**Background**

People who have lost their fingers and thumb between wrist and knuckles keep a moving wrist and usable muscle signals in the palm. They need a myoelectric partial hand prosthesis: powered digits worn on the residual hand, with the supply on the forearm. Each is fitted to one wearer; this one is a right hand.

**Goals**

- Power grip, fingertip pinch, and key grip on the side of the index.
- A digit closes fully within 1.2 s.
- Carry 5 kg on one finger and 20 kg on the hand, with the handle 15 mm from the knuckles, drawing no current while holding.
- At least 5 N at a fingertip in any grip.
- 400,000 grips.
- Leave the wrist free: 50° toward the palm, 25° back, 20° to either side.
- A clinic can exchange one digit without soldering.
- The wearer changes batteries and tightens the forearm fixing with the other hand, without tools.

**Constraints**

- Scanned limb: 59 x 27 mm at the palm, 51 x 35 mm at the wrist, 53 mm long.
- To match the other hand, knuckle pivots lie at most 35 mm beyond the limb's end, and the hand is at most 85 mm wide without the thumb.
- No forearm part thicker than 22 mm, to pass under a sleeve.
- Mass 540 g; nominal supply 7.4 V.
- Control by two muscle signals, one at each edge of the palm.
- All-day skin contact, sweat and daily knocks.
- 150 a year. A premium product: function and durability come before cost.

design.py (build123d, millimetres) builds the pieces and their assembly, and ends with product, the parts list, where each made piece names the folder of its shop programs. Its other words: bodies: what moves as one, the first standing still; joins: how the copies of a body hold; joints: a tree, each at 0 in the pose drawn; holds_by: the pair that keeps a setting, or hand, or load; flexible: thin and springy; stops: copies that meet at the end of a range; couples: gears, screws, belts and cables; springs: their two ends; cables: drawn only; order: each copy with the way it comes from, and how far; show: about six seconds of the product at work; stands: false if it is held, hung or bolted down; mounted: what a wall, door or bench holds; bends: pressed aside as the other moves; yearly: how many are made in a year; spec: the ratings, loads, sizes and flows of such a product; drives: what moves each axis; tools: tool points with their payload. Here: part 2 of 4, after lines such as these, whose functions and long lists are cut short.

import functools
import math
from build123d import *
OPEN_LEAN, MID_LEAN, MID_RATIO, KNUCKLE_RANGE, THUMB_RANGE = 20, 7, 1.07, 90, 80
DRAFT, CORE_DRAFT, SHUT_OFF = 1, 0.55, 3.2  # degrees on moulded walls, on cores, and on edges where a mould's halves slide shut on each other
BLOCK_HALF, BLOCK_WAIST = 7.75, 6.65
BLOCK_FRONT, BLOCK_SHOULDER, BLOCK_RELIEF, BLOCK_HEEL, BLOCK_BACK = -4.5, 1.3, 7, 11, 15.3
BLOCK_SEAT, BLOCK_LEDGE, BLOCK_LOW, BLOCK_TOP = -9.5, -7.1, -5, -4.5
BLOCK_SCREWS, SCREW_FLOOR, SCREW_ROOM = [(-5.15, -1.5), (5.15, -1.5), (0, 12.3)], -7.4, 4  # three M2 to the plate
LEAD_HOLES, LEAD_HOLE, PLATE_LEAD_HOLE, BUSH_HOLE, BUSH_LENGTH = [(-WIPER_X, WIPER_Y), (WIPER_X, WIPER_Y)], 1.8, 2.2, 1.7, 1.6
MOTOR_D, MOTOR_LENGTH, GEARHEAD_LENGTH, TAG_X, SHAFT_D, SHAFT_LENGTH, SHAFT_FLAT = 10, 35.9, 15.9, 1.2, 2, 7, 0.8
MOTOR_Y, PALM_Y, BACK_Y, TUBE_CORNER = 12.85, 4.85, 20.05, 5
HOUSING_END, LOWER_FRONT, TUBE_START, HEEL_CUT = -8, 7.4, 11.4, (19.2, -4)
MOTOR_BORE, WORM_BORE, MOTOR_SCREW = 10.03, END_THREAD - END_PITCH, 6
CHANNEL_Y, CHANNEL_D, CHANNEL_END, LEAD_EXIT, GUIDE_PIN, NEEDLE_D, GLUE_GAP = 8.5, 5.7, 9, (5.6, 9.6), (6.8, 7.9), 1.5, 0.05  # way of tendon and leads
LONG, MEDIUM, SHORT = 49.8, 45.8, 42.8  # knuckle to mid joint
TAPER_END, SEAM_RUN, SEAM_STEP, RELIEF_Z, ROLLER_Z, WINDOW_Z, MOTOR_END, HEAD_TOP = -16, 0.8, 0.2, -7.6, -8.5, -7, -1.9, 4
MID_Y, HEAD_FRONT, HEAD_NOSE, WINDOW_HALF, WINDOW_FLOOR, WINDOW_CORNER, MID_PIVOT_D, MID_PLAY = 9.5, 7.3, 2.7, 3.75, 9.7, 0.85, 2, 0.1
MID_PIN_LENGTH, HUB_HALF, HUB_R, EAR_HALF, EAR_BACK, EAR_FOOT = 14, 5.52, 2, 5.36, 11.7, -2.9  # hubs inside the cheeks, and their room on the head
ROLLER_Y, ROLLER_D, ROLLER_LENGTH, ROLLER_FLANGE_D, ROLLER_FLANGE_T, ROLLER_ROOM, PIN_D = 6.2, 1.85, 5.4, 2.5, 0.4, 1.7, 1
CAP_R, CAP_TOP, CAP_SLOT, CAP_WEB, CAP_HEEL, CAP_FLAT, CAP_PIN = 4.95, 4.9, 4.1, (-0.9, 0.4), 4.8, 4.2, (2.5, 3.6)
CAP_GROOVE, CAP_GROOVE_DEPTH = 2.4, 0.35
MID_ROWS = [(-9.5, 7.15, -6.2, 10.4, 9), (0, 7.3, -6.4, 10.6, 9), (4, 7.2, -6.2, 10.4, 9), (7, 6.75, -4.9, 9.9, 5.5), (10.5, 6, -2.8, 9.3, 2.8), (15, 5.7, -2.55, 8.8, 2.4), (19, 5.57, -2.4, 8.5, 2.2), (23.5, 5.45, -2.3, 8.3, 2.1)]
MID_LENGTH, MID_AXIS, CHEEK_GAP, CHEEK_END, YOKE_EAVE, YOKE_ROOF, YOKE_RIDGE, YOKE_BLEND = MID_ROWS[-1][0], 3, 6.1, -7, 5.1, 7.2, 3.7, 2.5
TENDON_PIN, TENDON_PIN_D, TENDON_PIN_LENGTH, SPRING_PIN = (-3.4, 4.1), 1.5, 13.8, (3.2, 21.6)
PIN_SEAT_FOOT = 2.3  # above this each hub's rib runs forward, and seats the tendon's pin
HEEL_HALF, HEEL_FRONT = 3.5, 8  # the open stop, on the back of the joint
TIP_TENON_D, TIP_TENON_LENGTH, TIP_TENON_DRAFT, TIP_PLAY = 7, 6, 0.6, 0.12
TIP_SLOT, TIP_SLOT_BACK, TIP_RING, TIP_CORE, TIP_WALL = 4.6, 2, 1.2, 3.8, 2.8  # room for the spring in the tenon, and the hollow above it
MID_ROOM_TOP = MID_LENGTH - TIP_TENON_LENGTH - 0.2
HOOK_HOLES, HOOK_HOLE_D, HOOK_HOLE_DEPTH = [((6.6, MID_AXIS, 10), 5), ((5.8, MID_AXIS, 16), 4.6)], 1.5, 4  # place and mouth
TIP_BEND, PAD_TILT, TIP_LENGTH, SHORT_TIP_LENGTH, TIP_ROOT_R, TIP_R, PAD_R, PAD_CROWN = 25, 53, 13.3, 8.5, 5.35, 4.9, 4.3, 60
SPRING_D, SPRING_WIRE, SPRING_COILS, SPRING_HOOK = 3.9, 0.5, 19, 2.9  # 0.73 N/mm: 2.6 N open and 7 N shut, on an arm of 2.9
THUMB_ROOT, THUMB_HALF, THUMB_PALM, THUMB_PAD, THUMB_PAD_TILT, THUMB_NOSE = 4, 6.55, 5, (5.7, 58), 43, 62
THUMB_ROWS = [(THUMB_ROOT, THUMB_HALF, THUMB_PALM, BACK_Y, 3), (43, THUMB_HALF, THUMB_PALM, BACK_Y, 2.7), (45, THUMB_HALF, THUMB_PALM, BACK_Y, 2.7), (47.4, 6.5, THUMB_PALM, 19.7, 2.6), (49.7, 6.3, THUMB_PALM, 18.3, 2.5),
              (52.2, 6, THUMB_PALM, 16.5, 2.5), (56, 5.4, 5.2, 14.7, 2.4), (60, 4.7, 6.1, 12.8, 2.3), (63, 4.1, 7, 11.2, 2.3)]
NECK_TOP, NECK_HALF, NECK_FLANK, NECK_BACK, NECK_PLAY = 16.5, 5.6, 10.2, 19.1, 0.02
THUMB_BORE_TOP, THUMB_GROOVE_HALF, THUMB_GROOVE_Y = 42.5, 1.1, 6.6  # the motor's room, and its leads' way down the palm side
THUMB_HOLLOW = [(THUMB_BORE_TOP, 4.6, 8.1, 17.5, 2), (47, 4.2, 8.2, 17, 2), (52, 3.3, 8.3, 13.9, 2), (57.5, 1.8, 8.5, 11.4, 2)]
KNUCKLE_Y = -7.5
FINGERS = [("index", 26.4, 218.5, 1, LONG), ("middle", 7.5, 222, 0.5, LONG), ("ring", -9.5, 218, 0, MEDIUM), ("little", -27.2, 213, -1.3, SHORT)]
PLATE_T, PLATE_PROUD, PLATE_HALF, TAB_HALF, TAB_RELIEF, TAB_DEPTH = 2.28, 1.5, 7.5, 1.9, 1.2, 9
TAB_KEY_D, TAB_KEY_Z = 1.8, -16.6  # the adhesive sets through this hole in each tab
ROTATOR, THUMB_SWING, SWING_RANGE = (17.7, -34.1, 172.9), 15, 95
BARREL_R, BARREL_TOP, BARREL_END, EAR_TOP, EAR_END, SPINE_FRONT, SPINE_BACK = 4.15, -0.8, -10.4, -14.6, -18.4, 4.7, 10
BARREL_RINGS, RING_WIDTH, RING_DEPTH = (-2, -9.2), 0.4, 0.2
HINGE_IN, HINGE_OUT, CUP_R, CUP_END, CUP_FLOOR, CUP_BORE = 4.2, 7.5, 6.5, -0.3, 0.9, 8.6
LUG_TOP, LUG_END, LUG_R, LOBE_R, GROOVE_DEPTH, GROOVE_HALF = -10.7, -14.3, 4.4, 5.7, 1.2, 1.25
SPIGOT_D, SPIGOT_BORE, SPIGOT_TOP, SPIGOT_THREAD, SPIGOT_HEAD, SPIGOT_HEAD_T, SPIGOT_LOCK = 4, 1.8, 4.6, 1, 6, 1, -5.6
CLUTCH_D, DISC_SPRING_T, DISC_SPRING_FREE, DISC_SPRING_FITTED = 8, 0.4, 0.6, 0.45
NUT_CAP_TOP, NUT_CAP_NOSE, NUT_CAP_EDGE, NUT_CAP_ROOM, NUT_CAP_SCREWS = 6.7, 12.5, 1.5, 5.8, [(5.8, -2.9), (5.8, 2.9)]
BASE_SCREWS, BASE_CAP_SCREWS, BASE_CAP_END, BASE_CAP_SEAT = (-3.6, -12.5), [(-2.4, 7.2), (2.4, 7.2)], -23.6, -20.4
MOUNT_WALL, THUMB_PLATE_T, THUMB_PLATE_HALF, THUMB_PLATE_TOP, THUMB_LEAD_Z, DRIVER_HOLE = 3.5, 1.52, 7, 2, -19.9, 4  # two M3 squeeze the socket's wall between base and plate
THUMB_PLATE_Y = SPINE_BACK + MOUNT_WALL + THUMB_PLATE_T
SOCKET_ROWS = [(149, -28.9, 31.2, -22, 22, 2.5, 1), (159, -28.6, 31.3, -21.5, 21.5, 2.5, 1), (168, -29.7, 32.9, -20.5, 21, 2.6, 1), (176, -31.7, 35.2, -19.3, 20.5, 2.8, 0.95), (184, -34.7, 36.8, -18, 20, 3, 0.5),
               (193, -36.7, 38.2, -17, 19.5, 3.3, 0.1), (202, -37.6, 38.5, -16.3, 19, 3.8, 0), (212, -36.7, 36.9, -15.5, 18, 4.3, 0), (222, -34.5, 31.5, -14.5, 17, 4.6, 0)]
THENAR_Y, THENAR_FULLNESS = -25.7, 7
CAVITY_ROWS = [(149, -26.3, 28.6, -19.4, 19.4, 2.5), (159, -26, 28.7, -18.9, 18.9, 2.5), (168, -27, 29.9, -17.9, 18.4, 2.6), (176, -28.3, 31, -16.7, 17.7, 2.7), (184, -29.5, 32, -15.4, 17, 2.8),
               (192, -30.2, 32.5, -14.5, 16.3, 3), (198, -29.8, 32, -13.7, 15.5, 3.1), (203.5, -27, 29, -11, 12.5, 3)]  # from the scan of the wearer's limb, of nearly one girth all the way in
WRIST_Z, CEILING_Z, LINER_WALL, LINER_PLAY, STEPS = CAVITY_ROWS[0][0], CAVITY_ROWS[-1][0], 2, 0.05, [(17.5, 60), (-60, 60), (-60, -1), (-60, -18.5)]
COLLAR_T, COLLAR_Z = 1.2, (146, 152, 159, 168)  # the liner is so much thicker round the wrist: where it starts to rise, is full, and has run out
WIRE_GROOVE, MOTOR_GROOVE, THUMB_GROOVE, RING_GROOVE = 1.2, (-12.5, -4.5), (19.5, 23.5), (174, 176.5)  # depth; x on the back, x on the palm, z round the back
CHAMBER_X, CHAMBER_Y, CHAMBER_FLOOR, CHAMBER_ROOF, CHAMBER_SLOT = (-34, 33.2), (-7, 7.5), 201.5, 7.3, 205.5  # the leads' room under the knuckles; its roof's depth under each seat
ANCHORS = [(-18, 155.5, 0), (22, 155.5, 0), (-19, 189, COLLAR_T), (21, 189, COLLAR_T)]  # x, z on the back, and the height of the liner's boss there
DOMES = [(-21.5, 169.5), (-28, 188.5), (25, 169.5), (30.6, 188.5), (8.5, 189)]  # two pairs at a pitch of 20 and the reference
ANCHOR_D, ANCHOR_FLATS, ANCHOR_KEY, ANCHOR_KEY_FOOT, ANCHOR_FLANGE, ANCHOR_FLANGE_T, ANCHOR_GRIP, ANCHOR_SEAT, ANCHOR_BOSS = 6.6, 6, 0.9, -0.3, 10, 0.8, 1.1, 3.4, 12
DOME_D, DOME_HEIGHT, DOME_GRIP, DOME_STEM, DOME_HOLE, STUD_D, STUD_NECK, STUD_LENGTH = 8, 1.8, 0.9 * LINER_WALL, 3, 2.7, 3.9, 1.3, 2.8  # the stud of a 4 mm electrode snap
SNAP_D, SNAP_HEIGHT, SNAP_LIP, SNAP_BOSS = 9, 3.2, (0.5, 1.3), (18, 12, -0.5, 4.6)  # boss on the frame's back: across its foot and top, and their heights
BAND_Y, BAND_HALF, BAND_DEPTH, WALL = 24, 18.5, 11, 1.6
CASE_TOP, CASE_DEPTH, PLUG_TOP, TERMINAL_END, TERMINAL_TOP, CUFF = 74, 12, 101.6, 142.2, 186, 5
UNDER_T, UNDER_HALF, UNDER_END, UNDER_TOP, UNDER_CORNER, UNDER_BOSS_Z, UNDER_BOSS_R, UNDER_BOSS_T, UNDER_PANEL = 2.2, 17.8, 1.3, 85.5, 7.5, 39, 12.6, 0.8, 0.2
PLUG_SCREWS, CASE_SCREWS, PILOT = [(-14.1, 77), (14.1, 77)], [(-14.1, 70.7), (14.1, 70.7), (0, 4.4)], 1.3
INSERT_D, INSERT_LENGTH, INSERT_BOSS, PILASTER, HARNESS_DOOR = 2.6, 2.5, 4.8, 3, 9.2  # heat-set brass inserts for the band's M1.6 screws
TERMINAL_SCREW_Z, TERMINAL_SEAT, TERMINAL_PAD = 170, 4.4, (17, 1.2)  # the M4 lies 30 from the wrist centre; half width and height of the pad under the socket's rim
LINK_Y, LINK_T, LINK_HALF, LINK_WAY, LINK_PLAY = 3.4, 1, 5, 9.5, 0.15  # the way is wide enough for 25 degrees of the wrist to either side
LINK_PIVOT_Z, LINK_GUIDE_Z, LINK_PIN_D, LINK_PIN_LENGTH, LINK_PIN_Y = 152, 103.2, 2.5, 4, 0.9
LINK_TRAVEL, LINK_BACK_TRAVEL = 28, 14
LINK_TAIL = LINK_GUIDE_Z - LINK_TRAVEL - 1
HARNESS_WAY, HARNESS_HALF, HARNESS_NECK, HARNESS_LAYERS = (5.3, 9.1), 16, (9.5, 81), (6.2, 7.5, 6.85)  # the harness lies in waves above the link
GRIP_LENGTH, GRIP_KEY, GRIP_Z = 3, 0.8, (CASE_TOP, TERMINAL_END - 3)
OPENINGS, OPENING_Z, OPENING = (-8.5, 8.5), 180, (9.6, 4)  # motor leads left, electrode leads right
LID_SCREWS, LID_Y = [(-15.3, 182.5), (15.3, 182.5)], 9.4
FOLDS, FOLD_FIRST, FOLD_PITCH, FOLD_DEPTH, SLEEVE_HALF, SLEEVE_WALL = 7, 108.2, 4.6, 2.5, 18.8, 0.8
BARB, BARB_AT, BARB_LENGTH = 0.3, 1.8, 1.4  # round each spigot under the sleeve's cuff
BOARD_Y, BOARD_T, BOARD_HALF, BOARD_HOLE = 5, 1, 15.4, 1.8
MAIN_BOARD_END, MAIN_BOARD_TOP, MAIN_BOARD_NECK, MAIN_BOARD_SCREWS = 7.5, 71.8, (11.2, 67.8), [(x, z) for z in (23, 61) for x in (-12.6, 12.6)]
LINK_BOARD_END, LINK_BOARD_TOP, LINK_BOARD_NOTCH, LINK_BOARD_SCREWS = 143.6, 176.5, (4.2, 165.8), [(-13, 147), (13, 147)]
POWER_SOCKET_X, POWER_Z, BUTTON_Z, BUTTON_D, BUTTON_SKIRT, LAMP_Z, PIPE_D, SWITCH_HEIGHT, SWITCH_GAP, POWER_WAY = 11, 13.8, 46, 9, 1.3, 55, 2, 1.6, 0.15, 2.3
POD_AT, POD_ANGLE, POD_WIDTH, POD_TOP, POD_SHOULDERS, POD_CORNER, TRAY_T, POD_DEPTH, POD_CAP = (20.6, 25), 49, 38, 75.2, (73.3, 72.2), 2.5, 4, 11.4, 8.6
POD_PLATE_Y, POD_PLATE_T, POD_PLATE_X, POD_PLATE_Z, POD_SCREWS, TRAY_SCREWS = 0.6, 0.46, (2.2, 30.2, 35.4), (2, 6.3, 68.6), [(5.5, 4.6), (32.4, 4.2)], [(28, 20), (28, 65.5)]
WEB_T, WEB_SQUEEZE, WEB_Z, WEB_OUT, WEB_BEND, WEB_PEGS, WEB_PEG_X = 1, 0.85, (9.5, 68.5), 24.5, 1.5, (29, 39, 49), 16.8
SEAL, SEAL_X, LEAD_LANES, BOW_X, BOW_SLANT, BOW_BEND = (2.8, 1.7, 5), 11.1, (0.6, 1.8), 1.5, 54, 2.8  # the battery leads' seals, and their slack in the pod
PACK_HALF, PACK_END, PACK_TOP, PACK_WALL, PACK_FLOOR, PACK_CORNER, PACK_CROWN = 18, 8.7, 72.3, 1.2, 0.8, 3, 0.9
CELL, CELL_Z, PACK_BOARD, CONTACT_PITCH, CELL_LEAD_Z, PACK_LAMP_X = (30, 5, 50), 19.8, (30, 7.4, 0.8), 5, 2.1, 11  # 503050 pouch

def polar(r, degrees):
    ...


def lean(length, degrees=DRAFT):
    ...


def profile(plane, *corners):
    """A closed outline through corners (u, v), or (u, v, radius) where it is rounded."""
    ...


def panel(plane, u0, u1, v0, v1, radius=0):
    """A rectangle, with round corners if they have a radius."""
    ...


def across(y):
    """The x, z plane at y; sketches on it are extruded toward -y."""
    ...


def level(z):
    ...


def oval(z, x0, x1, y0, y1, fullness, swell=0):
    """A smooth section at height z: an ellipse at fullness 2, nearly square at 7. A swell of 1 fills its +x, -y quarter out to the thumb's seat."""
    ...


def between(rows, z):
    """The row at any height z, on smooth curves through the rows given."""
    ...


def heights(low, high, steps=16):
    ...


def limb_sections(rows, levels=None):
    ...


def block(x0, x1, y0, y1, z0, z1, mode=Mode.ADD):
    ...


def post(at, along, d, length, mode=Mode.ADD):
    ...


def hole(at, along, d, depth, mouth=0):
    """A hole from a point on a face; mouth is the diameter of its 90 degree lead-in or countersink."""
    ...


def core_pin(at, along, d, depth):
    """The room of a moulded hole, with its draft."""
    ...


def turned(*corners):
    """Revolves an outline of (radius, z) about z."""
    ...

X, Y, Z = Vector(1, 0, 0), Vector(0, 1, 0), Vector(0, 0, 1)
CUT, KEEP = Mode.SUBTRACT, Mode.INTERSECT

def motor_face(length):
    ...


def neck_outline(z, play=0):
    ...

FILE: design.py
@functools.cache
def motor_cap_blank():
    """Origin on the mid joint. It stands on the motor's end, and the joint's spring pin keeps it there: drive that out, and cap and motor come free. The return spring lies in its slot, the leads in the tunnel below."""
    axis, front, back = MOTOR_Y - MID_Y, HEAD_FRONT - MID_Y, BACK_Y - MID_Y
    with BuildPart() as piece:
        with BuildSketch(level(MOTOR_END)):
            with Locations((0, axis)):
                Circle(CAP_R)
            add(panel(Plane.XY, 0.08 - WINDOW_HALF, WINDOW_HALF - 0.08, front, axis))
            add(panel(Plane.XY, -CAP_R, CAP_R, axis + CAP_FLAT, back), mode=CUT)  # the gate's scar stands clear of the bore
            add(panel(Plane.XY, -CAP_GROOVE / 2, CAP_GROOVE / 2, front, front + CAP_GROOVE_DEPTH), mode=CUT)
        extrude(amount=CAP_TOP - MOTOR_END, taper=0.7)
        extrude(profile(Plane.YZ, (front - 0.1, MOTOR_END), (front - 0.1, HEAD_TOP - HEAD_NOSE - 0.1), (front + HEAD_NOSE + CAP_TOP - HEAD_TOP, CAP_TOP), (CAP_PIN[0] + 1.5, CAP_TOP), (back, 0.5), (back, MOTOR_END)), 6, both=True, mode=KEEP)
        extrude(profile(Plane.XZ, (-CAP_SLOT / 2, CAP_WEB[1]), (CAP_SLOT / 2, CAP_WEB[1]), (CAP_SLOT / 2 + 0.06, CAP_TOP), (-CAP_SLOT / 2 - 0.06, CAP_TOP)), 12, both=True, mode=CUT)
        block(-CAP_GROOVE / 2 - 0.05, CAP_GROOVE / 2 + 0.05, front - 1, CAP_HEEL, MOTOR_END, CAP_WEB[0], CUT)
        block(-CAP_SLOT / 2, CAP_SLOT / 2, 0, CAP_HEEL, MOTOR_END, CAP_WEB[0], CUT)
    return piece.part


def make_motor_cap():
    with BuildPart() as piece:
        add(motor_cap_blank())
        hole((-6, 0, 0), X, MID_PIVOT_D, 12)
        hole((-6, *CAP_PIN), X, PIN_D, 12)
    return piece.part


def tip_tenon(length, play=0):
    """The fingertip's tenon, or with play its socket."""
    r = TIP_TENON_D / 2 + play
    with BuildPart() as body:
        with Locations((0, MID_AXIS, MID_LENGTH)):
            Cone(r - lean(length, TIP_TENON_DRAFT), r, length, align=(Align.CENTER, Align.CENTER, Align.MAX))
    return body.part


def tip_socket():
    return tip_tenon(MID_LENGTH - MID_ROOM_TOP, TIP_PLAY)


@functools.cache
def mid_envelope():
    with BuildPart() as body:
        loft(limb_sections(MID_ROWS))
        extrude(profile(Plane.YZ, (-6.45, 0), (-4.2, CHEEK_END, 4), (6, CHEEK_END, 5), (10.7, 0), (12, 2), (12, 40), (-8, 40), (-8, 2)), 9, both=True, mode=KEEP)
    return body.part


@functools.cache
def mid_room():
    with BuildPart() as hubs:
        extrude(profile(Plane.YZ, (-HUB_R, -HUB_R, HUB_R - 0.1), (HUB_R, -HUB_R, HUB_R - 0.1), (HUB_R + 0.1, 8), (-8, 8), (-8, PIN_SEAT_FOOT), (-HUB_R - 0.05, PIN_SEAT_FOOT)), 8, both=True)
        extrude(profile(Plane.XZ, (-HUB_HALF, -HUB_R), (HUB_HALF, -HUB_R), (HUB_HALF - 0.1, 8), (0.1 - HUB_HALF, 8)), 14, both=True, mode=CUT)
    with BuildPart() as heel:  # it lands flat on the housing's end when the finger is open
        landing = lambda y: (y, (HEAD_TOP - y * math.sin(math.radians(MID_LEAN))) / math.cos(math.radians(MID_LEAN)))
        extrude(profile(Plane.YZ, landing(HEEL_FRONT), landing(12), (12, 8), (HEEL_FRONT - 0.2, 8)), 8, both=True)
        extrude(profile(Plane.XZ, (-HEEL_HALF, 0), (HEEL_HALF, 0), (HEEL_HALF + 0.2, 8), (-HEEL_HALF - 0.2, 8)), 14, both=True, mode=KEEP)
    with BuildPart() as body:
        extrude(profile(Plane.XZ, (-CHEEK_GAP - 0.14, -10), (CHEEK_GAP + 0.14, -10), (CHEEK_GAP, YOKE_EAVE), (YOKE_RIDGE, YOKE_ROOF, YOKE_BLEND), (-YOKE_RIDGE, YOKE_ROOF, YOKE_BLEND), (-CHEEK_GAP, YOKE_EAVE)), 14, both=True)
        add([hubs.part, heel.part], mode=CUT)
        loft([oval(YOKE_ROOF - 1, -3.9, 3.9, -1, 7.5, 2.4), oval(MID_ROOM_TOP, -3.7, 3.7, -0.7, 6.8, 2.2)])
    return body.part


def make_mid_segment():
    with BuildPart() as piece:
        add(mid_envelope())
        add([mid_room(), tip_socket()], mode=CUT)
        hole((-8, 0, 0), X, MID_PIVOT_D + MID_PLAY, 16)
        hole((-8, *TENDON_PIN), X, TENDON_PIN_D + GLUE_GAP, 16)
        hole((-8, *SPRING_PIN), X, PIN_D, 16)  # a cross pin
        for at, mouth in HOOK_HOLES:  # a needle through these holds the spring stretched while the tip and its pin go in
            hole(at, -X, HOOK_HOLE_D, HOOK_HOLE_DEPTH, mouth)
    return piece.part


def along_tip(reach, tilt=TIP_BEND):
    return Plane(Pos(0, MID_AXIS, MID_LENGTH) * Rot(TIP_BEND, 0, 0) * Pos(0, 0, reach) * Rot(tilt - TIP_BEND, 0, 0))


def tip_room(length):
    """The tenon is open to the back below a ring, so that the core draws out along the tip's slant."""
    half, start = TIP_SLOT / 2, 2 * TIP_RING
    with BuildPart() as body:
        with BuildSketch(level(MID_LENGTH - TIP_TENON_LENGTH)):
            add(profile(Plane.XY, (-half, MID_AXIS - half, half - 0.05), (half, MID_AXIS - half, half - 0.05), (half, MID_AXIS + TIP_TENON_D), (-half, MID_AXIS + TIP_TENON_D)))
            add(panel(Plane.XY, -TIP_TENON_D, TIP_TENON_D, MID_AXIS + TIP_SLOT_BACK, MID_AXIS + TIP_TENON_D))
        extrude(amount=TIP_TENON_LENGTH - TIP_RING, taper=DRAFT)
        with Locations(along_tip(-start)):
            Cone(TIP_CORE / 2, TIP_CORE / 2 - lean(start + length - TIP_WALL), start + length - TIP_WALL, align=(Align.CENTER, Align.CENTER, Align.MIN))
        fillet(body.faces().filter_by(GeomType.PLANE).sort_by(Axis.Z)[-1].edges(), 1)
    return body.part


@functools.cache
def tip_blank(length):
    """The fixed last joint bends 25 degrees and ends in a round pad. It is rigid, and the digit's cover gives the grip."""
    sections, pad_plane = [], along_tip(length, PAD_TILT)
    for plane, wide in ((along_tip(0, 0), TIP_ROOT_R), (along_tip(0.15 * length, 8), TIP_R + 0.1), (along_tip(0.45 * length), TIP_R + 0.05), (pad_plane, TIP_R)):
        with BuildSketch(plane) as sketch:
            Ellipse(wide, wide - 0.15)
        sections.append(sketch.sketch)
    with BuildPart() as piece:
        loft(sections[1:])
        chamfer(piece.faces().filter_by(GeomType.PLANE).sort_by(Axis.Z)[-1].edges(), TIP_R - PAD_R)
        with Locations(pad_plane.offset(-PAD_CROWN - 0.01)):  # the flat pad has a faint crown for its draft
            Sphere(PAD_CROWN, rotation=(90, 0, 0), mode=KEEP)
        loft(sections[:2])  # the root flares out to the mid segment
        add(tip_tenon(TIP_TENON_LENGTH))
        chamfer(piece.faces().sort_by(Axis.Z)[0].edges(), 0.2)
        add(tip_room(length), mode=CUT)
    return piece.part


def fingertip(length):
    """The return spring's pin locks its tenon in the mid segment, so a worn tip can be changed."""
    with BuildPart() as piece:
        add(tip_blank(length))
        hole((-8, *SPRING_PIN), X, PIN_D, 16)
    return piece.part


def make_fingertip():
    return fingertip(TIP_LENGTH)


def make_short_fingertip():
    return fingertip(SHORT_TIP_LENGTH)


def thumb_mouth(back=BACK_Y + 1):
    """What lies under the shell's edge, which steps up over the fork."""
    step = TUBE_START + 0.1
    return profile(Plane.YZ, (-back, -back), (back, -back), (back, THUMB_ROOT), (LOWER_FRONT + 0.1 + lean(step - THUMB_ROOT, SHUT_OFF), THUMB_ROOT), (LOWER_FRONT + 0.1, step), (-back, step))


@functools.cache
def thumb_room():
    floor, bore = NECK_TOP + 0.2, MOTOR_D / 2 + 0.05
    with BuildPart() as body:
        loft([neck_outline(z, NECK_PLAY + lean(floor - z, CORE_DRAFT)) for z in (THUMB_ROOT, floor)], ruled=True)
        with Locations((0, MOTOR_Y, floor)):
            Cone(bore + lean(THUMB_BORE_TOP - floor, CORE_DRAFT), bore, THUMB_BORE_TOP - floor, align=(Align.CENTER, Align.CENTER, Align.MIN))
        loft([panel(level(z), -THUMB_GROOVE_HALF - wider, THUMB_GROOVE_HALF + wider, THUMB_GROOVE_Y - wider, MOTOR_Y, 0.5) for z, wider in ((THUMB_ROOT, lean(THUMB_BORE_TOP - THUMB_ROOT, CORE_DRAFT)), (THUMB_BORE_TOP, 0))])
        loft(limb_sections(THUMB_HOLLOW, [row[0] for row in THUMB_HOLLOW]), ruled=True)
    return body.part


@functools.cache
def thumb_blank():
    on_pad = lambda y: (y, THUMB_PAD[1] + lean(y - THUMB_PAD[0], THUMB_PAD_TILT))
    with BuildPart() as piece:
        loft(limb_sections(THUMB_ROWS, heights(THUMB_ROOT, THUMB_ROWS[-1][0], 40)))
        extrude(profile(Plane.YZ, (0, 0), on_pad(0), (*on_pad(THUMB_PAD[0] + lean(THUMB_NOSE - THUMB_PAD[1], 90 - THUMB_PAD_TILT)), 2), (25, THUMB_NOSE - 3), (25, 0)), 8, both=True, taper=DRAFT, mode=KEEP)
        extrude(thumb_mouth(), 8, both=True, mode=CUT)
        add(thumb_room(), mode=CUT)
    return piece.part


def make_thumb_shell():
    """It slides over motor and neck. The motor's set screw stands in its hole and locks it; with that out, shell and motor come off."""
    with BuildPart() as piece:
        add(thumb_blank())
        hole((0, BACK_Y, motor_face(SHORT) + MOTOR_SCREW), -Y, 2.05, 2)
    return piece.part


SPRING_FROM, SPRING_TO = Vector(0, *CAP_PIN), (Rot(MID_LEAN, 0, 0) * Pos(0, *SPRING_PIN)).position
SPRING_FITTED = round((SPRING_TO - SPRING_FROM).length + PIN_D, 2)  # inside the hooks


def spring(d, wire, length):
    with BuildPart() as piece:
        turned((d / 2 - wire, 0), (d / 2, 0), (d / 2, length), (d / 2 - wire, length))
    return piece.part


def make_return_spring():
    with BuildPart() as piece:
        add(spring(SPRING_D, SPRING_WIRE, SPRING_FITTED))
        for z in (PIN_D / 2, SPRING_FITTED - PIN_D / 2):  # the pins lie in its hooks
            hole((0, -SPRING_D / 2, z), Y, PIN_D + 0.1, SPRING_D)
    return piece.part


# ================================================================ Thumb rotator

STOP_ANGLE = 180 - math.degrees(math.asin(SPINE_FRONT / LOBE_R)) + SWING_RANGE


def make_rotator_base():
    with BuildPart() as piece:
        extrude(profile(level(EAR_END), (-BARREL_R, -BARREL_R, BARREL_R - 0.01), (BARREL_R, -BARREL_R, BARREL_R - 0.01), (BARREL_R, SPINE_BACK), (-BARREL_R, SPINE_BACK)), BARREL_TOP - EAR_END)
        block(-5, 5, -5, SPINE_FRONT, EAR_TOP, BARREL_END, CUT)
        for z in BARREL_RINGS:
            with BuildSketch(level(z)):
                add(panel(Plane.XY, -5, 5, -5, SPINE_BACK))
                add(profile(Plane.XY, (RING_DEPTH - BARREL_R, RING_DEPTH - BARREL_R, BARREL_R - RING_DEPTH - 0.01), (BARREL_R - RING_DEPTH, RING_DEPTH - BARREL_R, BARREL_R - RING_DEPTH - 0.01),
                            (BARREL_R - RING_DEPTH, SPINE_BACK), (RING_DEPTH - BARREL_R, SPINE_BACK)), mode=CUT)
            extrude(amount=RING_WIDTH / 2, both=True, mode=CUT)
        hole((0, 0, BARREL_TOP), -Z, SPIGOT_D, BARREL_TOP - EAR_END, SPIGOT_D + 0.6)
        hole((0, 0, EAR_END), Z, SPIGOT_D, 1, SPIGOT_D + 0.6)
        hole((-BARREL_R, 0, SPIGOT_LOCK), X, 2, BARREL_R)
        for z in BASE_SCREWS:
            hole((0, SPINE_BACK, z), -Y, 3, 5.8)
            hole((0, SPINE_BACK, z), -Y, 2.5, 6.6)
        for x, y in BASE_CAP_SCREWS:
            hole((x, y, EAR_END), Z, 2, 3.6)
            hole((x, y, EAR_END), Z, 1.6, 4.4)
    return piece.part


def make_hinge_plate():
    """The lobe on its lower lug meets the base's spine at the end of the swing."""
    top = -BLOCK_FRONT
    with BuildPart() as piece:
        block(HINGE_IN, HINGE_OUT, -BLOCK_HALF, BLOCK_HALF, -BLOCK_BACK, top)
        extrude(cup_outline(CUP_END, HINGE_OUT), top - CUP_END)
        with BuildSketch(level(LUG_END)):
            Circle(LUG_R)
            with BuildSketch(mode=Mode.PRIVATE) as lobe:
                Circle(LOBE_R)
                Polygon((0, 0), polar(12, STOP_ANGLE), (0, -12), (12, -12), (12, 0), align=None, mode=KEEP)
            add(lobe.sketch)
            Polygon((0, -LOBE_R), (HINGE_IN + 1, -LOBE_R), (HINGE_IN + 1, LUG_R), (0, LUG_R), align=None)
        extrude(amount=LUG_TOP - LUG_END)
        hole((0, 0, LUG_END), Z, SPIGOT_D, top - LUG_END, SPIGOT_D + 0.6)
        hole((0, 0, top), -Z, CUP_BORE, top - CUP_FLOOR, CUP_BORE + 0.5)
        for x, y in NUT_CAP_SCREWS:
            hole((x, y, top), -Z, 1.6, 3.4)
            hole((x, y, top), -Z, 1.25, 4)
        for y, z in BLOCK_SCREWS:
            hole((HINGE_OUT, y, -z), -X, 2, 3.6)
            hole((HINGE_OUT, y, -z), -X, 1.6, 4.4 if y else HINGE_OUT)
        reach, height = LEAD_HOLES[1][0] + GROOVE_HALF, -LEAD_HOLES[1][1]
        for outline in ((-reach, reach, height - GROOVE_HALF, height + GROOVE_HALF), (-GROOVE_HALF, GROOVE_HALF, height - GROOVE_HALF, top + 2)):  # the leads' way to the spigot
            extrude(panel(Plane.YZ.offset(HINGE_OUT), *outline, GROOVE_HALF - 0.05), -GROOVE_DEPTH, mode=CUT)
    return piece.part


def cup_outline(z, nose, corner=0):
    """Round about the rotator's axis, and as wide as the knuckle from the hinge plate on."""
    tangent = polar(CUP_R, math.degrees(math.atan2(BLOCK_HALF, HINGE_IN) + math.acos(CUP_R / math.hypot(BLOCK_HALF, HINGE_IN))))
    front = [(nose, y, corner) if corner else (nose, y) for y in (-BLOCK_HALF, BLOCK_HALF)]
    with BuildSketch(level(z), mode=Mode.PRIVATE) as sketch:
        Circle(CUP_R)
        add(profile(Plane.XY, (tangent.X, -tangent.Y), (HINGE_IN, -BLOCK_HALF), *front, (HINGE_IN, BLOCK_HALF), (tangent.X, tangent.Y)))
    return sketch.sketch


def make_nut_cap():
    under = -BLOCK_FRONT
    with BuildPart() as piece:
        extrude(cup_outline(under, NUT_CAP_NOSE, 3), NUT_CAP_TOP - under)
        fillet(piece.faces().sort_by(Axis.Z)[-1].edges(), NUT_CAP_EDGE)
        hole((0, 0, under), Z, CUP_BORE, NUT_CAP_ROOM - under)
        extrude(panel(level(under), 0, HINGE_OUT + 1, -GROOVE_HALF, GROOVE_HALF, GROOVE_HALF - 0.05), NUT_CAP_ROOM - under, mode=CUT)
        for x, y in NUT_CAP_SCREWS:
            hole((x, y, NUT_CAP_TOP), -Z, 1.8, NUT_CAP_TOP - under, 3.2)
    return piece.part


def make_spigot():
    """Shank and M4 thread are turned to one size, and its chamfered tip leads it through ear, lug and barrel."""
    r, end = SPIGOT_D / 2 - 0.015, EAR_END - SPIGOT_HEAD_T
    with BuildPart() as piece:
        turned((0, end), (SPIGOT_HEAD / 2, end), (SPIGOT_HEAD / 2, EAR_END), (r, EAR_END), (r, SPIGOT_TOP - 0.45), (r - 0.45, SPIGOT_TOP), (0, SPIGOT_TOP))
        hole((0, 0, SPIGOT_TOP), -Z, SPIGOT_BORE, SPIGOT_TOP - end, SPIGOT_BORE + 0.4)
        hole((0, 0, end), Z, SPIGOT_BORE, 1, SPIGOT_BORE + 0.8)
    return piece.part


def washer(outer, bore, thick):
    with BuildPart() as piece:
        turned((bore / 2, 0), (outer / 2, 0), (outer / 2, thick), (bore / 2, thick))
    return piece.part


def make_clutch_washer():
    return washer(CLUTCH_D, SPIGOT_D + 0.2, CUP_END - BARREL_TOP)


def make_disc_spring():
    """Drawn free: the nut presses it down by 0.15."""
    bore = SPIGOT_D / 2 + 0.1
    with BuildPart() as piece:
        turned((bore, DISC_SPRING_FREE - DISC_SPRING_T), (CLUTCH_D / 2, 0), (CLUTCH_D / 2, DISC_SPRING_T), (bore, DISC_SPRING_FREE))
    return piece.part

def make_thumb_plate():
    """Origin on the rotator's axis. It lies inside the socket and spreads the pull of the rotator's screws."""
    with BuildPart() as piece:
        extrude(panel(across(THUMB_PLATE_Y), -THUMB_PLATE_HALF, THUMB_PLATE_HALF, EAR_END, THUMB_PLATE_TOP, 1.5), THUMB_PLATE_T)
        for z in BASE_SCREWS:
            hole((0, THUMB_PLATE_Y, z), -Y, 3.2, THUMB_PLATE_T)
    return piece.part


def make_base_cap():
    face, back = THENAR_Y - ROTATOR[1] - 0.1, SPINE_BACK
    with BuildPart() as piece:
        extrude(profile(level(BASE_CAP_END), (-5.2, -4.8, 4), (8.6, -4.8, 6), (8.6, face), (THUMB_PLATE_HALF, face), (THUMB_PLATE_HALF, back), (-5.2, back)), EAR_END - BASE_CAP_END)
        chamfer(piece.faces().sort_by(Axis.Z)[0].edges().filter_by(lambda e: e.center().Y < face - 1), 0.8)
        block(BARREL_R + 1, 10, -5, face, EAR_END - 0.4, EAR_END, CUT)  # the fairing's screws swing over this step
        hole((0, 0, EAR_END), -Z, SPIGOT_HEAD + 0.6, SPIGOT_HEAD_T + 0.3)
        block(-0.7, 0.7, -1.2, back, BASE_CAP_SEAT - 0.4, EAR_END, CUT)
        for x, y in BASE_CAP_SCREWS:
            hole((x, y, EAR_END), -Z, 2.3, 6)
            hole((x, y, BASE_CAP_END), Z, SCREW_ROOM, BASE_CAP_SEAT - BASE_CAP_END)
        block(-1.5, 1.5, BASE_CAP_SCREWS[0][1] - 1.6, BASE_CAP_SCREWS[0][1] + 1.6, BASE_CAP_END, BASE_CAP_SEAT, CUT)
    return piece.part


# ================================================================ Socket

def cavity_row(z, out=0):
    """The section of the frame's inside at any height, or of a surface so far outside it."""
    _, x0, x1, y0, y1, fullness = between(CAVITY_ROWS, z)
    return z, x0 - out, x1 + out, y0 - out, y1 + out, fullness


@functools.cache
def cavity(out=0, low=WRIST_Z - 1):
    with BuildPart() as body:
        loft([oval(*cavity_row(z, out)) for z in heights(low, CEILING_Z + min(out, 0), 20)])
    return body.part


def on_cavity(x, z, out=0, side=1):
    """The point at x, z on the back (side 1) or the palm (side -1)."""
    _, x0, x1, y0, y1, fullness = cavity_row(z, out)
    return Vector(x, (y0 + y1 + side * (y1 - y0) * (1 - abs((2 * x - x0 - x1) / (x1 - x0)) ** fullness) ** (1 / fullness)) / 2, z)


def cavity_plane(x, z, out=0):
    """Tangent to the back of the frame's inside, or so far outside it; z outward."""
    sideways, upward = on_cavity(x + 0.2, z) - on_cavity(x - 0.2, z), on_cavity(x, z + 1) - on_cavity(x, z - 1)
    return Plane(on_cavity(x, z), sideways, upward.cross(sideways)).offset(out)


KNUCKLES = [Pos(x, KNUCKLE_Y, z) * Rot(0, splay, 0) * Pos(0, 0, -BLOCK_SEAT) for _, x, z, splay, _ in FINGERS]


def anchor_bosses(play=0, mode=Mode.ADD):
    """Where the liner is thin, it swells outward round an anchor, into a pocket of the frame."""
    for plane in (cavity_plane(*spot) for spot in ANCHORS if spot[2]):
        with Locations(plane.offset(play)):
            Cone(ANCHOR_BOSS / 2 + play, ANCHOR_BOSS / 2 - 0.6 + play, LINER_WALL + 0.4, align=(Align.CENTER, Align.CENTER, Align.MAX), mode=mode)


def make_frame():
    """Each socket is shaped to one wearer, and the liner bears on it all round."""
    seat, (near, far) = BLOCK_SEAT - PLATE_T, (OPENINGS[1] - OPENING[0] / 2, OPENINGS[1] + OPENING[0] / 2)
    with BuildPart() as pockets:  # under each knuckle plate
        block(-PLATE_HALF - 0.1, PLATE_HALF + 0.1, BLOCK_FRONT - 0.1, BLOCK_BACK - 0.4, seat, BLOCK_SEAT)
        for y0, y1, way in ((BLOCK_FRONT, BLOCK_FRONT + PLATE_T, 1), (BLOCK_BACK + 2 * PLATE_T, BLOCK_BACK + PLATE_T, -1)):
            block(-TAB_HALF - 0.1, TAB_HALF + 0.1, y0 - way * 0.1, y1 + way * 0.1, BLOCK_SEAT - TAB_DEPTH - 0.2, seat + 1)
            block(-TAB_HALF - 0.1, TAB_HALF + 0.1, y1, y1 + way * (PLATE_T + 0.6), seat - PLATE_T, seat + 1)
            post((0, y1, TAB_KEY_Z), way * Y, TAB_KEY_D + 0.4, 1.3)
        for x, y in BLOCK_SCREWS:
            post((x, y, seat + 1), -Z, 2.6, 3.4)
        for x, y in LEAD_HOLES:
            post((x, y, seat + 1), -Z, 2.4, 9)
    with BuildPart() as boss:  # behind each snap
        foot, top, low, high = SNAP_BOSS
        turned((0, low), (foot / 2, low), (top / 2, high, 3), (0, high))
    with BuildPart() as grooves:  # the electrodes' leads keep apart from the motors'
        block(*MOTOR_GROOVE, 0, 30, OPENING_Z - OPENING[1] / 2, CEILING_Z)
        block(*THUMB_GROOVE, -30, 0, ROTATOR[2], CEILING_Z)
        block(-40, 40, 4, 30, *RING_GROOVE)
        block(near, far, 4, 30, RING_GROOVE[0], DOMES[4][1])
        for x, z in DOMES[1::2]:
            block(x - math.copysign(3, x), 2 * x, 4, 30, RING_GROOVE[0], z)
        add(cavity(WIRE_GROOVE), mode=KEEP)
    with BuildPart() as piece:
        loft([oval(*between(SOCKET_ROWS, z)) for z in heights(WRIST_Z, SOCKET_ROWS[-1][0])])
        loft([panel(across(BAND_Y), -15, 15, WRIST_Z + 0.3, TERMINAL_TOP, 3), panel(across(14), -16, 16, WRIST_Z + 0.3, TERMINAL_TOP + 9, 3)])
        with Locations(*DOME_PLACES):
            add(boss.part)
        add([cavity(), grooves.part], mode=CUT)
        anchor_bosses(LINER_PLAY, CUT)
        for knuckle, (_, x, z, _, _), (left, right) in zip(KNUCKLES, FINGERS, STEPS):
            with Locations(knuckle):
                block(left - x, right - x, -20, 40, BLOCK_SEAT - PLATE_PROUD, 20, CUT)
                add(pockets.part, mode=CUT)
            block(max(x - PLATE_HALF, CHAMBER_X[0]), min(x + PLATE_HALF, CHAMBER_X[1]), *CHAMBER_Y, CHAMBER_FLOOR, z - CHAMBER_ROOF, CUT)
        block(*CHAMBER_X, *CHAMBER_Y, CHAMBER_FLOOR, CHAMBER_SLOT, CUT)
        for xs, y in ((MOTOR_GROOVE, 15.6), (THUMB_GROOVE, -12.4)):
            block(*xs, 0, y, CHAMBER_FLOOR - 2, CHAMBER_SLOT, CUT)
        with Locations(ROTATOR):  # the base is located in a pocket outside, its plate in one inside
            block(-BARREL_R - 0.1, BARREL_R + 0.1, 0, SPINE_BACK, -30, BARREL_TOP + 0.1, CUT)
            block(-5.3, THUMB_PLATE_HALF + 0.1, 0, SPINE_BACK + 0.1, -30, EAR_END + 0.1, CUT)
            block(-THUMB_PLATE_HALF - 0.1, THUMB_PLATE_HALF + 0.1, SPINE_BACK + MOUNT_WALL, THUMB_PLATE_Y + 9, THUMB_LEAD_Z - 1.4, THUMB_PLATE_TOP + 0.1, CUT)
        for z, d in (*((z, 3.3) for z in BASE_SCREWS), (THUMB_LEAD_Z, 2)):
            hole(Vector(ROTATOR) + (0, SPINE_BACK, z), Y, d, MOUNT_WALL)
        for z in BASE_SCREWS:  # a straight driver reaches the rotator's screws through the back
            hole((ROTATOR[0], 0, ROTATOR[2] + z), Y, DRIVER_HOLE, 30)
        hole((0, BAND_Y, TERMINAL_SCREW_Z), -Y, 5.04, 5)
        for x in OPENINGS:
            extrude(panel(across(BAND_Y), x - OPENING[0] / 2, x + OPENING[0] / 2, OPENING_Z - OPENING[1] / 2, OPENING_Z + OPENING[1] / 2, 1), 10, mode=CUT)
        for plane in (cavity_plane(*spot) for spot in ANCHORS):
            post(plane.offset(ANCHOR_KEY).origin, plane.z_dir, 9, ANCHOR_SEAT - ANCHOR_KEY)
            hole(plane.offset(ANCHOR_SEAT).origin, plane.z_dir, 8, 6)
            hole(plane.origin, plane.z_dir, 4.4, ANCHOR_SEAT)
            key = ANCHOR_FLATS / 2 + 0.08  # this slot holds the anchor by its flats, and lets it in from the palm's side
            extrude(panel(plane.offset(ANCHOR_KEY), -ANCHOR_D / 2 - 1, ANCHOR_D / 2 + 1, -key, key, 2.5), -3, mode=CUT)
        for plane in (cavity_plane(*spot) for spot in DOMES):  # each snap is bonded in a seat, which backs its dome
            hole(plane.offset(SNAP_HEIGHT + GLUE_GAP).origin, -plane.z_dir, SNAP_D + 2 * GLUE_GAP, SNAP_HEIGHT + 2)
    return piece.part


@functools.cache
def liner_envelope():
    with BuildPart() as body:
        add(cavity(-LINER_PLAY, WRIST_Z))
        anchor_bosses()
        for plane in (cavity_plane(*spot) for spot in DOMES):  # a flat land for each snap
            post(plane.offset(-LINER_PLAY).origin, -plane.z_dir, SNAP_D - 0.2, LINER_WALL)
    return body.part


def collar(z):
    rise = min((z - COLLAR_Z[0]) / (COLLAR_Z[1] - COLLAR_Z[0]), (COLLAR_Z[3] - z) / (COLLAR_Z[3] - COLLAR_Z[2]), 1)
    return COLLAR_T * math.sin(max(rise, 0) * math.pi / 2) ** 2


@functools.cache
def liner_room():
    """The residual hand. The collar closes behind its heel, where the girth is a tenth less."""
    with BuildPart() as body:
        loft([oval(*cavity_row(z, -LINER_WALL - collar(z))) for z in heights(WRIST_Z - 1, CEILING_Z - LINER_WALL, 20)])
        for plane in (cavity_plane(*spot) for spot in DOMES):  # a flat seat for each dome, which sinks its rim
            post(plane.offset(-LINER_WALL - LINER_PLAY).origin, -plane.z_dir, DOME_D + 0.2, LINER_WALL)
    return body.part


def make_liner():
    """A suction socket: it is airtight, and its collar seals on the wrist. The hand goes in with gel while the air leaves along a cord, which is then drawn out; a finger under the rim frees it."""
    with BuildPart() as piece:
        add(liner_envelope())
        add(liner_room(), mode=CUT)
        with Locations(*ANCHOR_PLACES):
            add(anchor_body(), mode=CUT)
        for plane in (cavity_plane(*spot) for spot in DOMES):  # each seals on its dome's stem
            hole(plane.offset(1).origin, -plane.z_dir, DOME_HOLE, 5)
    return piece.part


@functools.cache
def anchor_body():
    r, end = ANCHOR_D / 2, -ANCHOR_GRIP - ANCHOR_FLANGE_T
    with BuildPart() as body:
        turned((0, ANCHOR_KEY), (r - 0.3, ANCHOR_KEY), (r, ANCHOR_KEY - 0.3), (r, -ANCHOR_GRIP), (ANCHOR_FLANGE / 2, -ANCHOR_GRIP), (ANCHOR_FLANGE / 2, end + 0.3), (ANCHOR_FLANGE / 2 - 0.3, end), (0, end))
        for side in (-1, 1):
            block(-r, r, side * ANCHOR_FLATS / 2, side * r, ANCHOR_KEY_FOOT, ANCHOR_KEY, CUT)
    return body.part


def make_anchor():
    """Origin on the liner's outside. It is primed and moulded into the liner, with 1.3 of silicone between its flange and the skin."""
    with BuildPart() as piece:
        add(anchor_body())
        Hole(2)
    return piece.part


def make_electrode_dome():
    """Origin on the liner's outside. The snap's spring closes on the neck behind its stud's head, and the two squeeze the liner by a tenth."""
    skin, r, stud = -DOME_GRIP, DOME_D / 2, STUD_D / 2
    with BuildPart() as piece:
        with BuildSketch(Plane.XZ):
            with BuildLine():
                Polyline((0, skin - DOME_HEIGHT), (0, STUD_LENGTH), (stud - 0.6, STUD_LENGTH), (stud, STUD_LENGTH - 0.6), (stud, STUD_NECK + stud - DOME_STEM / 2), (DOME_STEM / 2, STUD_NECK), (DOME_STEM / 2, skin), (r, skin), (r, skin - 0.3))
                TangentArc((0, skin - DOME_HEIGHT), (r, skin - 0.3), tangent=(1, 0))
            make_face()
        revolve(axis=Axis.Z)
    return piece.part


# ================================================================ Bellows and controller

SEAL_Y = UNDER_T + WEB_T - 0.05
SPIGOT_HALF, SPIGOT_Y = SLEEVE_HALF - SLEEVE_WALL - 0.05, (SLEEVE_WALL - 0.35, BAND_DEPTH + 0.35 - SLEEVE_WALL)


def band_section(z, half, y0, y1, front=1, back=3):
    return profile(level(z), (-half, y0, front), (half, y0, front), (half, y1, back), (-half, y1, back))


def barb(shoulder, way):
    """A ring that stretches the sleeve's cuff, with its ramp toward the spigot's end."""
    loft([band_section(shoulder + way * at, SPIGOT_HALF + rise, SPIGOT_Y[0] - rise, SPIGOT_Y[1] + rise, 1 + rise, 2 + rise) for at, rise in ((BARB_AT, BARB), (BARB_AT + BARB_LENGTH, -0.1))], ruled=True)


def under_outline(y, play=0):
    half = UNDER_HALF + play
    return profile(across(y), (-half, UNDER_END - play, 1.5), (half, UNDER_END - play, 1.5), (half, UNDER_TOP + play, UNDER_CORNER + play), (-half, UNDER_TOP + play, UNDER_CORNER + play))


def make_underside_plate():
    with BuildPart() as piece:
        extrude(under_outline(UNDER_T), UNDER_T)
        with BuildSketch(across(UNDER_PANEL)):
            add(panel(Plane.XY, -15, 15, CASE_SCREWS[2][1], CASE_TOP - 1.5, 2))
            with Locations(*CASE_SCREWS):
                Circle(3.4, mode=CUT)
        extrude(amount=UNDER_PANEL, mode=CUT)
        with Locations(Plane((0, UNDER_PANEL, UNDER_BOSS_Z), z_dir=-Y)):
            Cone(UNDER_BOSS_R, UNDER_BOSS_R - UNDER_BOSS_T - UNDER_PANEL, UNDER_BOSS_T + UNDER_PANEL, align=(Align.CENTER, Align.CENTER, Align.MIN))
        extrude(profile(Plane.YZ, (0, CASE_TOP - 0.25), (0.25, CASE_TOP), (0, CASE_TOP + 0.25)), UNDER_HALF, both=True, mode=CUT)
        for x, z in PLUG_SCREWS:
            hole((x, 0, z), Y, 2.7, UNDER_T, 5.6)
        for x, z in CASE_SCREWS:
            hole((x, 0, z), Y, 1.8, UNDER_T, 3.2)
    return piece.part


def case_envelope():
    height, narrower = CASE_DEPTH - UNDER_T, lean(CASE_DEPTH - UNDER_T)
    plan = profile(across(UNDER_T), (-BAND_HALF, 0, 2), (BAND_HALF, 0, 2), (BAND_HALF, CASE_TOP), (-BAND_HALF, CASE_TOP))
    with BuildPart() as body:
        extrude(plan, -height, taper=DRAFT)
        extrude(profile(Plane.XY, (-BAND_HALF - 0.01, UNDER_T), (BAND_HALF + 0.01, UNDER_T), (BAND_HALF + 0.01 - narrower, CASE_DEPTH, 3.5), (narrower - BAND_HALF - 0.01, CASE_DEPTH, 3.5)), CASE_TOP, mode=KEEP)
        extrude(plan, UNDER_T - 0.6)  # a lip round the end of the underside plate
        block(-20, 20, 0, UNDER_T, UNDER_END + 0.4, CASE_TOP, CUT)
        extrude(under_outline(UNDER_T, 0.1), UNDER_T, mode=CUT)
    return body.part


@functools.cache
def case_room():
    """The inside, with the notches that web, battery leads and harness leave by."""
    inner, floor, ledge, boss, seat = BAND_HALF - WALL, CASE_DEPTH - WALL, UNDER_T + WEB_SQUEEZE * WEB_T, INSERT_BOSS / 2, BOARD_Y + BOARD_T
    with BuildPart() as body:
        extrude(profile(level(WALL), (-inner, UNDER_T), (inner, UNDER_T), (inner - lean(floor - UNDER_T), floor, 2), (lean(floor - UNDER_T) - inner, floor, 2)), CASE_TOP - 2 * WALL)
        with BuildSketch(across(UNDER_T)):
            add(panel(Plane.XY, -BAND_HALF, BAND_HALF, WALL + 0.6, CASE_TOP - WALL))
            for x, z in CASE_SCREWS:  # bosses, joined to the walls
                add(panel(Plane.XY, *sorted((x - math.copysign(boss, x), 2 * x or boss)), *((z - boss, 2 * z) if x else (-z, z + boss)), boss - 0.1), mode=CUT)
            for side in (-1, 1):  # pilasters under the web's pegs, and round the leads' seals
                for z, wide in (*((z, PILASTER) for z in WEB_PEGS), (POWER_Z, SEAL[2] + 2 * PACK_WALL)):
                    add(panel(Plane.XY, *sorted((side * (BAND_HALF - SEAL[0]), side * 20)), z - wide / 2, z + wide / 2), mode=CUT)
        extrude(amount=UNDER_T - floor - 0.1, taper=DRAFT, mode=KEEP)
        for x, z in MAIN_BOARD_SCREWS:
            with Locations(Plane((x, seat, z), z_dir=Y)):
                Cone(boss, boss + lean(floor - seat), floor - seat, align=(Align.CENTER, Align.CENTER, Align.MIN), mode=CUT)
            core_pin((x, seat, z), Y, INSERT_D, floor - seat)
        for x, z in CASE_SCREWS:
            core_pin((x, UNDER_T, z), Y, INSERT_D, floor - UNDER_T - 1)
        for half, top, z0, z1 in ((BAND_HALF, ledge, WEB_Z[0] - 0.1, WEB_Z[1] + 0.1), (BAND_HALF, SEAL_Y + SEAL[1], POWER_Z - SEAL[2] / 2, POWER_Z + SEAL[2] / 2), (HARNESS_NECK[0], HARNESS_DOOR, CASE_TOP - 2 * WALL, CASE_TOP)):
            extrude(panel(across(top), -half, half, z0, z1), top - UNDER_T, taper=-SHUT_OFF)
        for side in (-1, 1):  # pegs that locate the web
            for z in WEB_PEGS:
                hole((side * WEB_PEG_X, UNDER_T + 0.1, z), Y, 1.5, ledge - UNDER_T - 0.1)
    return body.part


def make_controller_case():
    with BuildPart() as piece:
        add(case_envelope())
        add(case_room(), mode=CUT)
        hole((0, CASE_DEPTH, BUTTON_Z), -Y, BUTTON_D + 0.1, WALL, BUTTON_D + 1.1)
        hole((0, CASE_DEPTH, LAMP_Z), -Y, PIPE_D + 0.05, WALL)
    return piece.part


def make_power_button():
    """Origin on the inside of the case. Its skirt gives at about 2 N, so that it switches at 3.5."""
    r, reach, under = BUTTON_D / 2, CASE_DEPTH - WALL - BOARD_Y - BOARD_T - SWITCH_HEIGHT - SWITCH_GAP, WALL + 0.2 - BUTTON_SKIRT
    with BuildPart() as piece:
        turned((0, -reach), (1.4, -reach), (1.6, under), (r - BUTTON_SKIRT - 0.1, under), (r - BUTTON_SKIRT, -1), (r + 1.6, -1), (r + 1.6, 0), (r, 0), (r, WALL + 0.2, 0.6), (0, WALL + 0.2))
    return piece.part


def grip_body(z=0):
    """A length of the harness's neck, with a key on each side."""
    with BuildPart() as body:
        extrude(band_section(z, HARNESS_NECK[0], *HARNESS_WAY, 0.5, 1), GRIP_LENGTH)
        extrude(band_section(z + GRIP_LENGTH / 4, HARNESS_NECK[0] + GRIP_KEY, *HARNESS_WAY, 0.5, 1), GRIP_LENGTH / 2)
    return body.part


def link_way(half, start, end):
    block(-half, half, LINK_Y - LINK_PLAY, LINK_Y + LINK_T + LINK_PLAY, start, end, CUT)


def make_bellows_plug():
    end = PLUG_TOP + CUFF
    with BuildPart() as piece:
        extrude(band_section(CASE_TOP, BAND_HALF, 0, BAND_DEPTH), PLUG_TOP - CASE_TOP)
        extrude(band_section(PLUG_TOP, SPIGOT_HALF, *SPIGOT_Y, back=2), CUFF - 0.5)
        chamfer(piece.faces().sort_by(Axis.Z)[-1].edges(), 0.4)
        barb(PLUG_TOP, 1)
        extrude(under_outline(UNDER_T, 0.1), UNDER_T, mode=CUT)
        block(-20, 20, 0, UNDER_T, CASE_TOP, UNDER_TOP - UNDER_CORNER + 2, CUT)
        link_way(LINK_WAY, CASE_TOP, end)
        hole((0, 0, LINK_GUIDE_Z), Y, LINK_PIN_D + GLUE_GAP, HARNESS_WAY[0] + 0.1)  # the sleeve's cuff covers the guide pin
        add(grip_body(GRIP_Z[0]), mode=CUT)
        for half, start in ((HARNESS_NECK[0], CASE_TOP), (HARNESS_HALF, HARNESS_NECK[1])):
            extrude(band_section(start, half, *HARNESS_WAY, 0.5, 1), end - start, mode=CUT)
        for x, z in PLUG_SCREWS:
            hole((x, UNDER_T, z), Y, 3.54, 4)
            hole((x, UNDER_T, z), Y, 2.8, 5.4)
    return piece.part


def make_bellows_link():
    """It swings on a pin in the terminal and slides on one in the plug, so the wrist bends either way and sideways. The slot's ends stop it before sleeve or harness is taut or crushed, and its round tail never leaves the plug"""
    eye = LINK_PIN_D + 0.2
    with BuildPart() as piece:
        with BuildSketch(across(LINK_Y)):
            with Locations((0, (LINK_TAIL + LINK_PIVOT_Z) / 2)):
                SlotCenterToCenter(LINK_PIVOT_Z - LINK_TAIL, 2 * LINK_HALF, rotation=90)
            with Locations((0, LINK_GUIDE_Z + (LINK_BACK_TRAVEL - LINK_TRAVEL) / 2)):
                SlotCenterToCenter(LINK_TRAVEL + LINK_BACK_TRAVEL, eye, rotation=90, mode=CUT)
            with Locations((0, LINK_PIVOT_Z)):
                Circle(eye / 2, mode=CUT)
        extrude(amount=-LINK_T)
    return piece.part


def sleeve_body(wall, past=0):
    """The outside of the sleeve, or with a wall its inside."""
    stations = [(PLUG_TOP - past, 0)]
    for z in (FOLD_FIRST + k * FOLD_PITCH for k in range(FOLDS)):
        stations += [(z - 1.5 - wall / 3, 0), (z - 0.2 - wall / 3, 1), (z + 0.2 + wall / 3, 1), (z + 1.5 + wall / 3, 0)]
    stations.append((TERMINAL_END + past, 0))
    with BuildPart() as body:
        loft([band_section(z, SLEEVE_HALF - wall - deep * FOLD_DEPTH, wall - 0.4 + deep * FOLD_DEPTH, BAND_DEPTH + 0.4 - wall - deep * FOLD_DEPTH, 2.1 - wall, 3.1 - wall) for z, deep in stations], ruled=True)
    return body.part


def make_bellows_sleeve():
    """Its cuffs are stretched over the barbed spigots of plug and terminal, between their shoulders. The folds open by 21, and the silicone gives the rest."""
    with BuildPart() as piece:
        add(sleeve_body(0))
        add(sleeve_body(SLEEVE_WALL, 1), mode=CUT)
    return piece.part


def terminal_outline(y, inset=0, start=TERMINAL_END):
    half, top = SLEEVE_HALF - inset, TERMINAL_TOP + 0.5 - inset
    return profile(across(y), (-half, start), (half, start), (half, top, 5 - inset), (-half, top, 5 - inset))


def make_terminal():
    half, height = TERMINAL_PAD
    with BuildPart() as piece:
        extrude(terminal_outline(BAND_DEPTH), BAND_DEPTH)
        extrude(band_section(TERMINAL_END, SLEEVE_HALF + 0.01, -0.01, BAND_DEPTH + 0.01, 1.5, 1.5), 50, mode=KEEP)
        extrude(band_section(TERMINAL_END, SPIGOT_HALF, *SPIGOT_Y, back=2), 1.2 - CUFF)
        chamfer(piece.faces().sort_by(Axis.Z)[0].edges(), 0.4)
        barb(TERMINAL_END, -1)
        block(-20, 20, LID_Y, BAND_DEPTH + 1, TERMINAL_END + 1.2, TERMINAL_TOP + 1, CUT)
        extrude(terminal_outline(LID_Y, WALL, TERMINAL_END + 1.2), LID_Y - UNDER_T, mode=CUT)
        extrude(band_section(TERMINAL_END - CUFF, HARNESS_NECK[0], *HARNESS_WAY, 0.5, 1), CUFF + 2, mode=CUT)
        add(grip_body(GRIP_Z[1]), mode=CUT)
        link_way(LINK_WAY + 2, TERMINAL_END - CUFF, TERMINAL_END + 2)
        loft([panel(across(-rise), rise - half, half - rise, TERMINAL_END + 0.3 + rise, WRIST_Z + 0.2) for rise in (0, height)])  # it also keeps the terminal from turning on its screw
        post((0, UNDER_T - 0.5, TERMINAL_SCREW_Z), Y, 9, TERMINAL_SEAT - UNDER_T + 0.5)
        post((0, UNDER_T - 0.5, LINK_PIVOT_Z), Y, 8, LINK_Y - UNDER_T + 0.5)
        hole((0, LINK_PIN_Y, LINK_PIVOT_Z), Y, LINK_PIN_D + GLUE_GAP, LINK_PIN_LENGTH)  # the board lies over the link's pivot, and keeps the link on it
        for spots, top, depth in ((LINK_BOARD_SCREWS, BOARD_Y, 3.5), (LID_SCREWS, LID_Y, 5.2)):
            for x, z in spots:
                post((x, UNDER_T - 0.5, z), Y, 4.2, top - UNDER_T + 0.5)
                hole((x, top, z), -Y, PILOT, depth)
        hole((0, 0, TERMINAL_SCREW_Z), Y, 4.3, TERMINAL_SEAT)
        for x in OPENINGS:
            extrude(panel(across(UNDER_T), x - OPENING[0] / 2, x + OPENING[0] / 2, OPENING_Z - OPENING[1] / 2, OPENING_Z + OPENING[1] / 2, 1), UNDER_T, mode=CUT)
    return piece.part


def make_board_protector():
    with BuildPart() as piece:
        extrude(terminal_outline(BAND_DEPTH, 0, TERMINAL_END + 1.3), BAND_DEPTH - LID_Y)
        chamfer(piece.faces().sort_by(Axis.Y)[-1].edges().filter_by(lambda e: e.center().Z > TERMINAL_END + 2), 0.6)
        for side in (-1, 1):  # ribs that centre it in the terminal
            block(side * (SLEEVE_HALF - WALL - 1.1), side * (SLEEVE_HALF - WALL - 0.1), LID_Y - 1.5, LID_Y, TERMINAL_END + 3, OPENING_Z - 3)
        for x, z in LID_SCREWS:
            hole((x, BAND_DEPTH, z), -Y, 1.8, 2, 3.2)
    return piece.part


def board(outline, holes=(), thick=BOARD_T):
    with BuildPart() as piece:
        extrude(outline, thick)
        for x, y in holes:
            hole((x, y, 0), Z, BOARD_HOLE, thick)
    return piece.part


MAIN_BOARD = [(-BOARD_HALF, MAIN_BOARD_END), (BOARD_HALF, MAIN_BOARD_END), (BOARD_HALF, MAIN_BOARD_NECK[1] - 2), (MAIN_BOARD_NECK[0], MAIN_BOARD_NECK[1] + 0.6), (MAIN_BOARD_NECK[0], MAIN_BOARD_TOP),
              (-MAIN_BOARD_NECK[0], MAIN_BOARD_TOP), (-MAIN_BOARD_NECK[0], MAIN_BOARD_NECK[1] + 0.6), (-BOARD_HALF, MAIN_BOARD_NECK[1] - 2)]
LINK_BOARD_HALF = [(BOARD_HALF + 0.6, LINK_BOARD_END), (BOARD_HALF + 0.6, LINK_BOARD_TOP), (LINK_BOARD_NOTCH[0], LINK_BOARD_TOP), LINK_BOARD_NOTCH]
LINK_BOARD = LINK_BOARD_HALF + [(-x, z) for x, z in LINK_BOARD_HALF[::-1]]
BATTERY_BOARD = [(sx * PACK_BOARD[0] / 2, sy * PACK_BOARD[1] / 2) for sx, sy in ((-1, -1), (1, -1), (1, 1), (-1, 1))]


def make_controller_board():
    return board(profile(Plane.XY, *MAIN_BOARD), MAIN_BOARD_SCREWS)


def make_bellows_board():
    return board(profile(Plane.XY, *LINK_BOARD), LINK_BOARD_SCREWS)


def make_battery_board():
    return board(profile(Plane.XY, *BATTERY_BOARD), thick=PACK_BOARD[2])


# ================================================================ Pods, batteries and strap

POD_MIDDLE, POD_FLOOR = POD_WIDTH / 2, POD_PLATE_Y + POD_PLATE_T
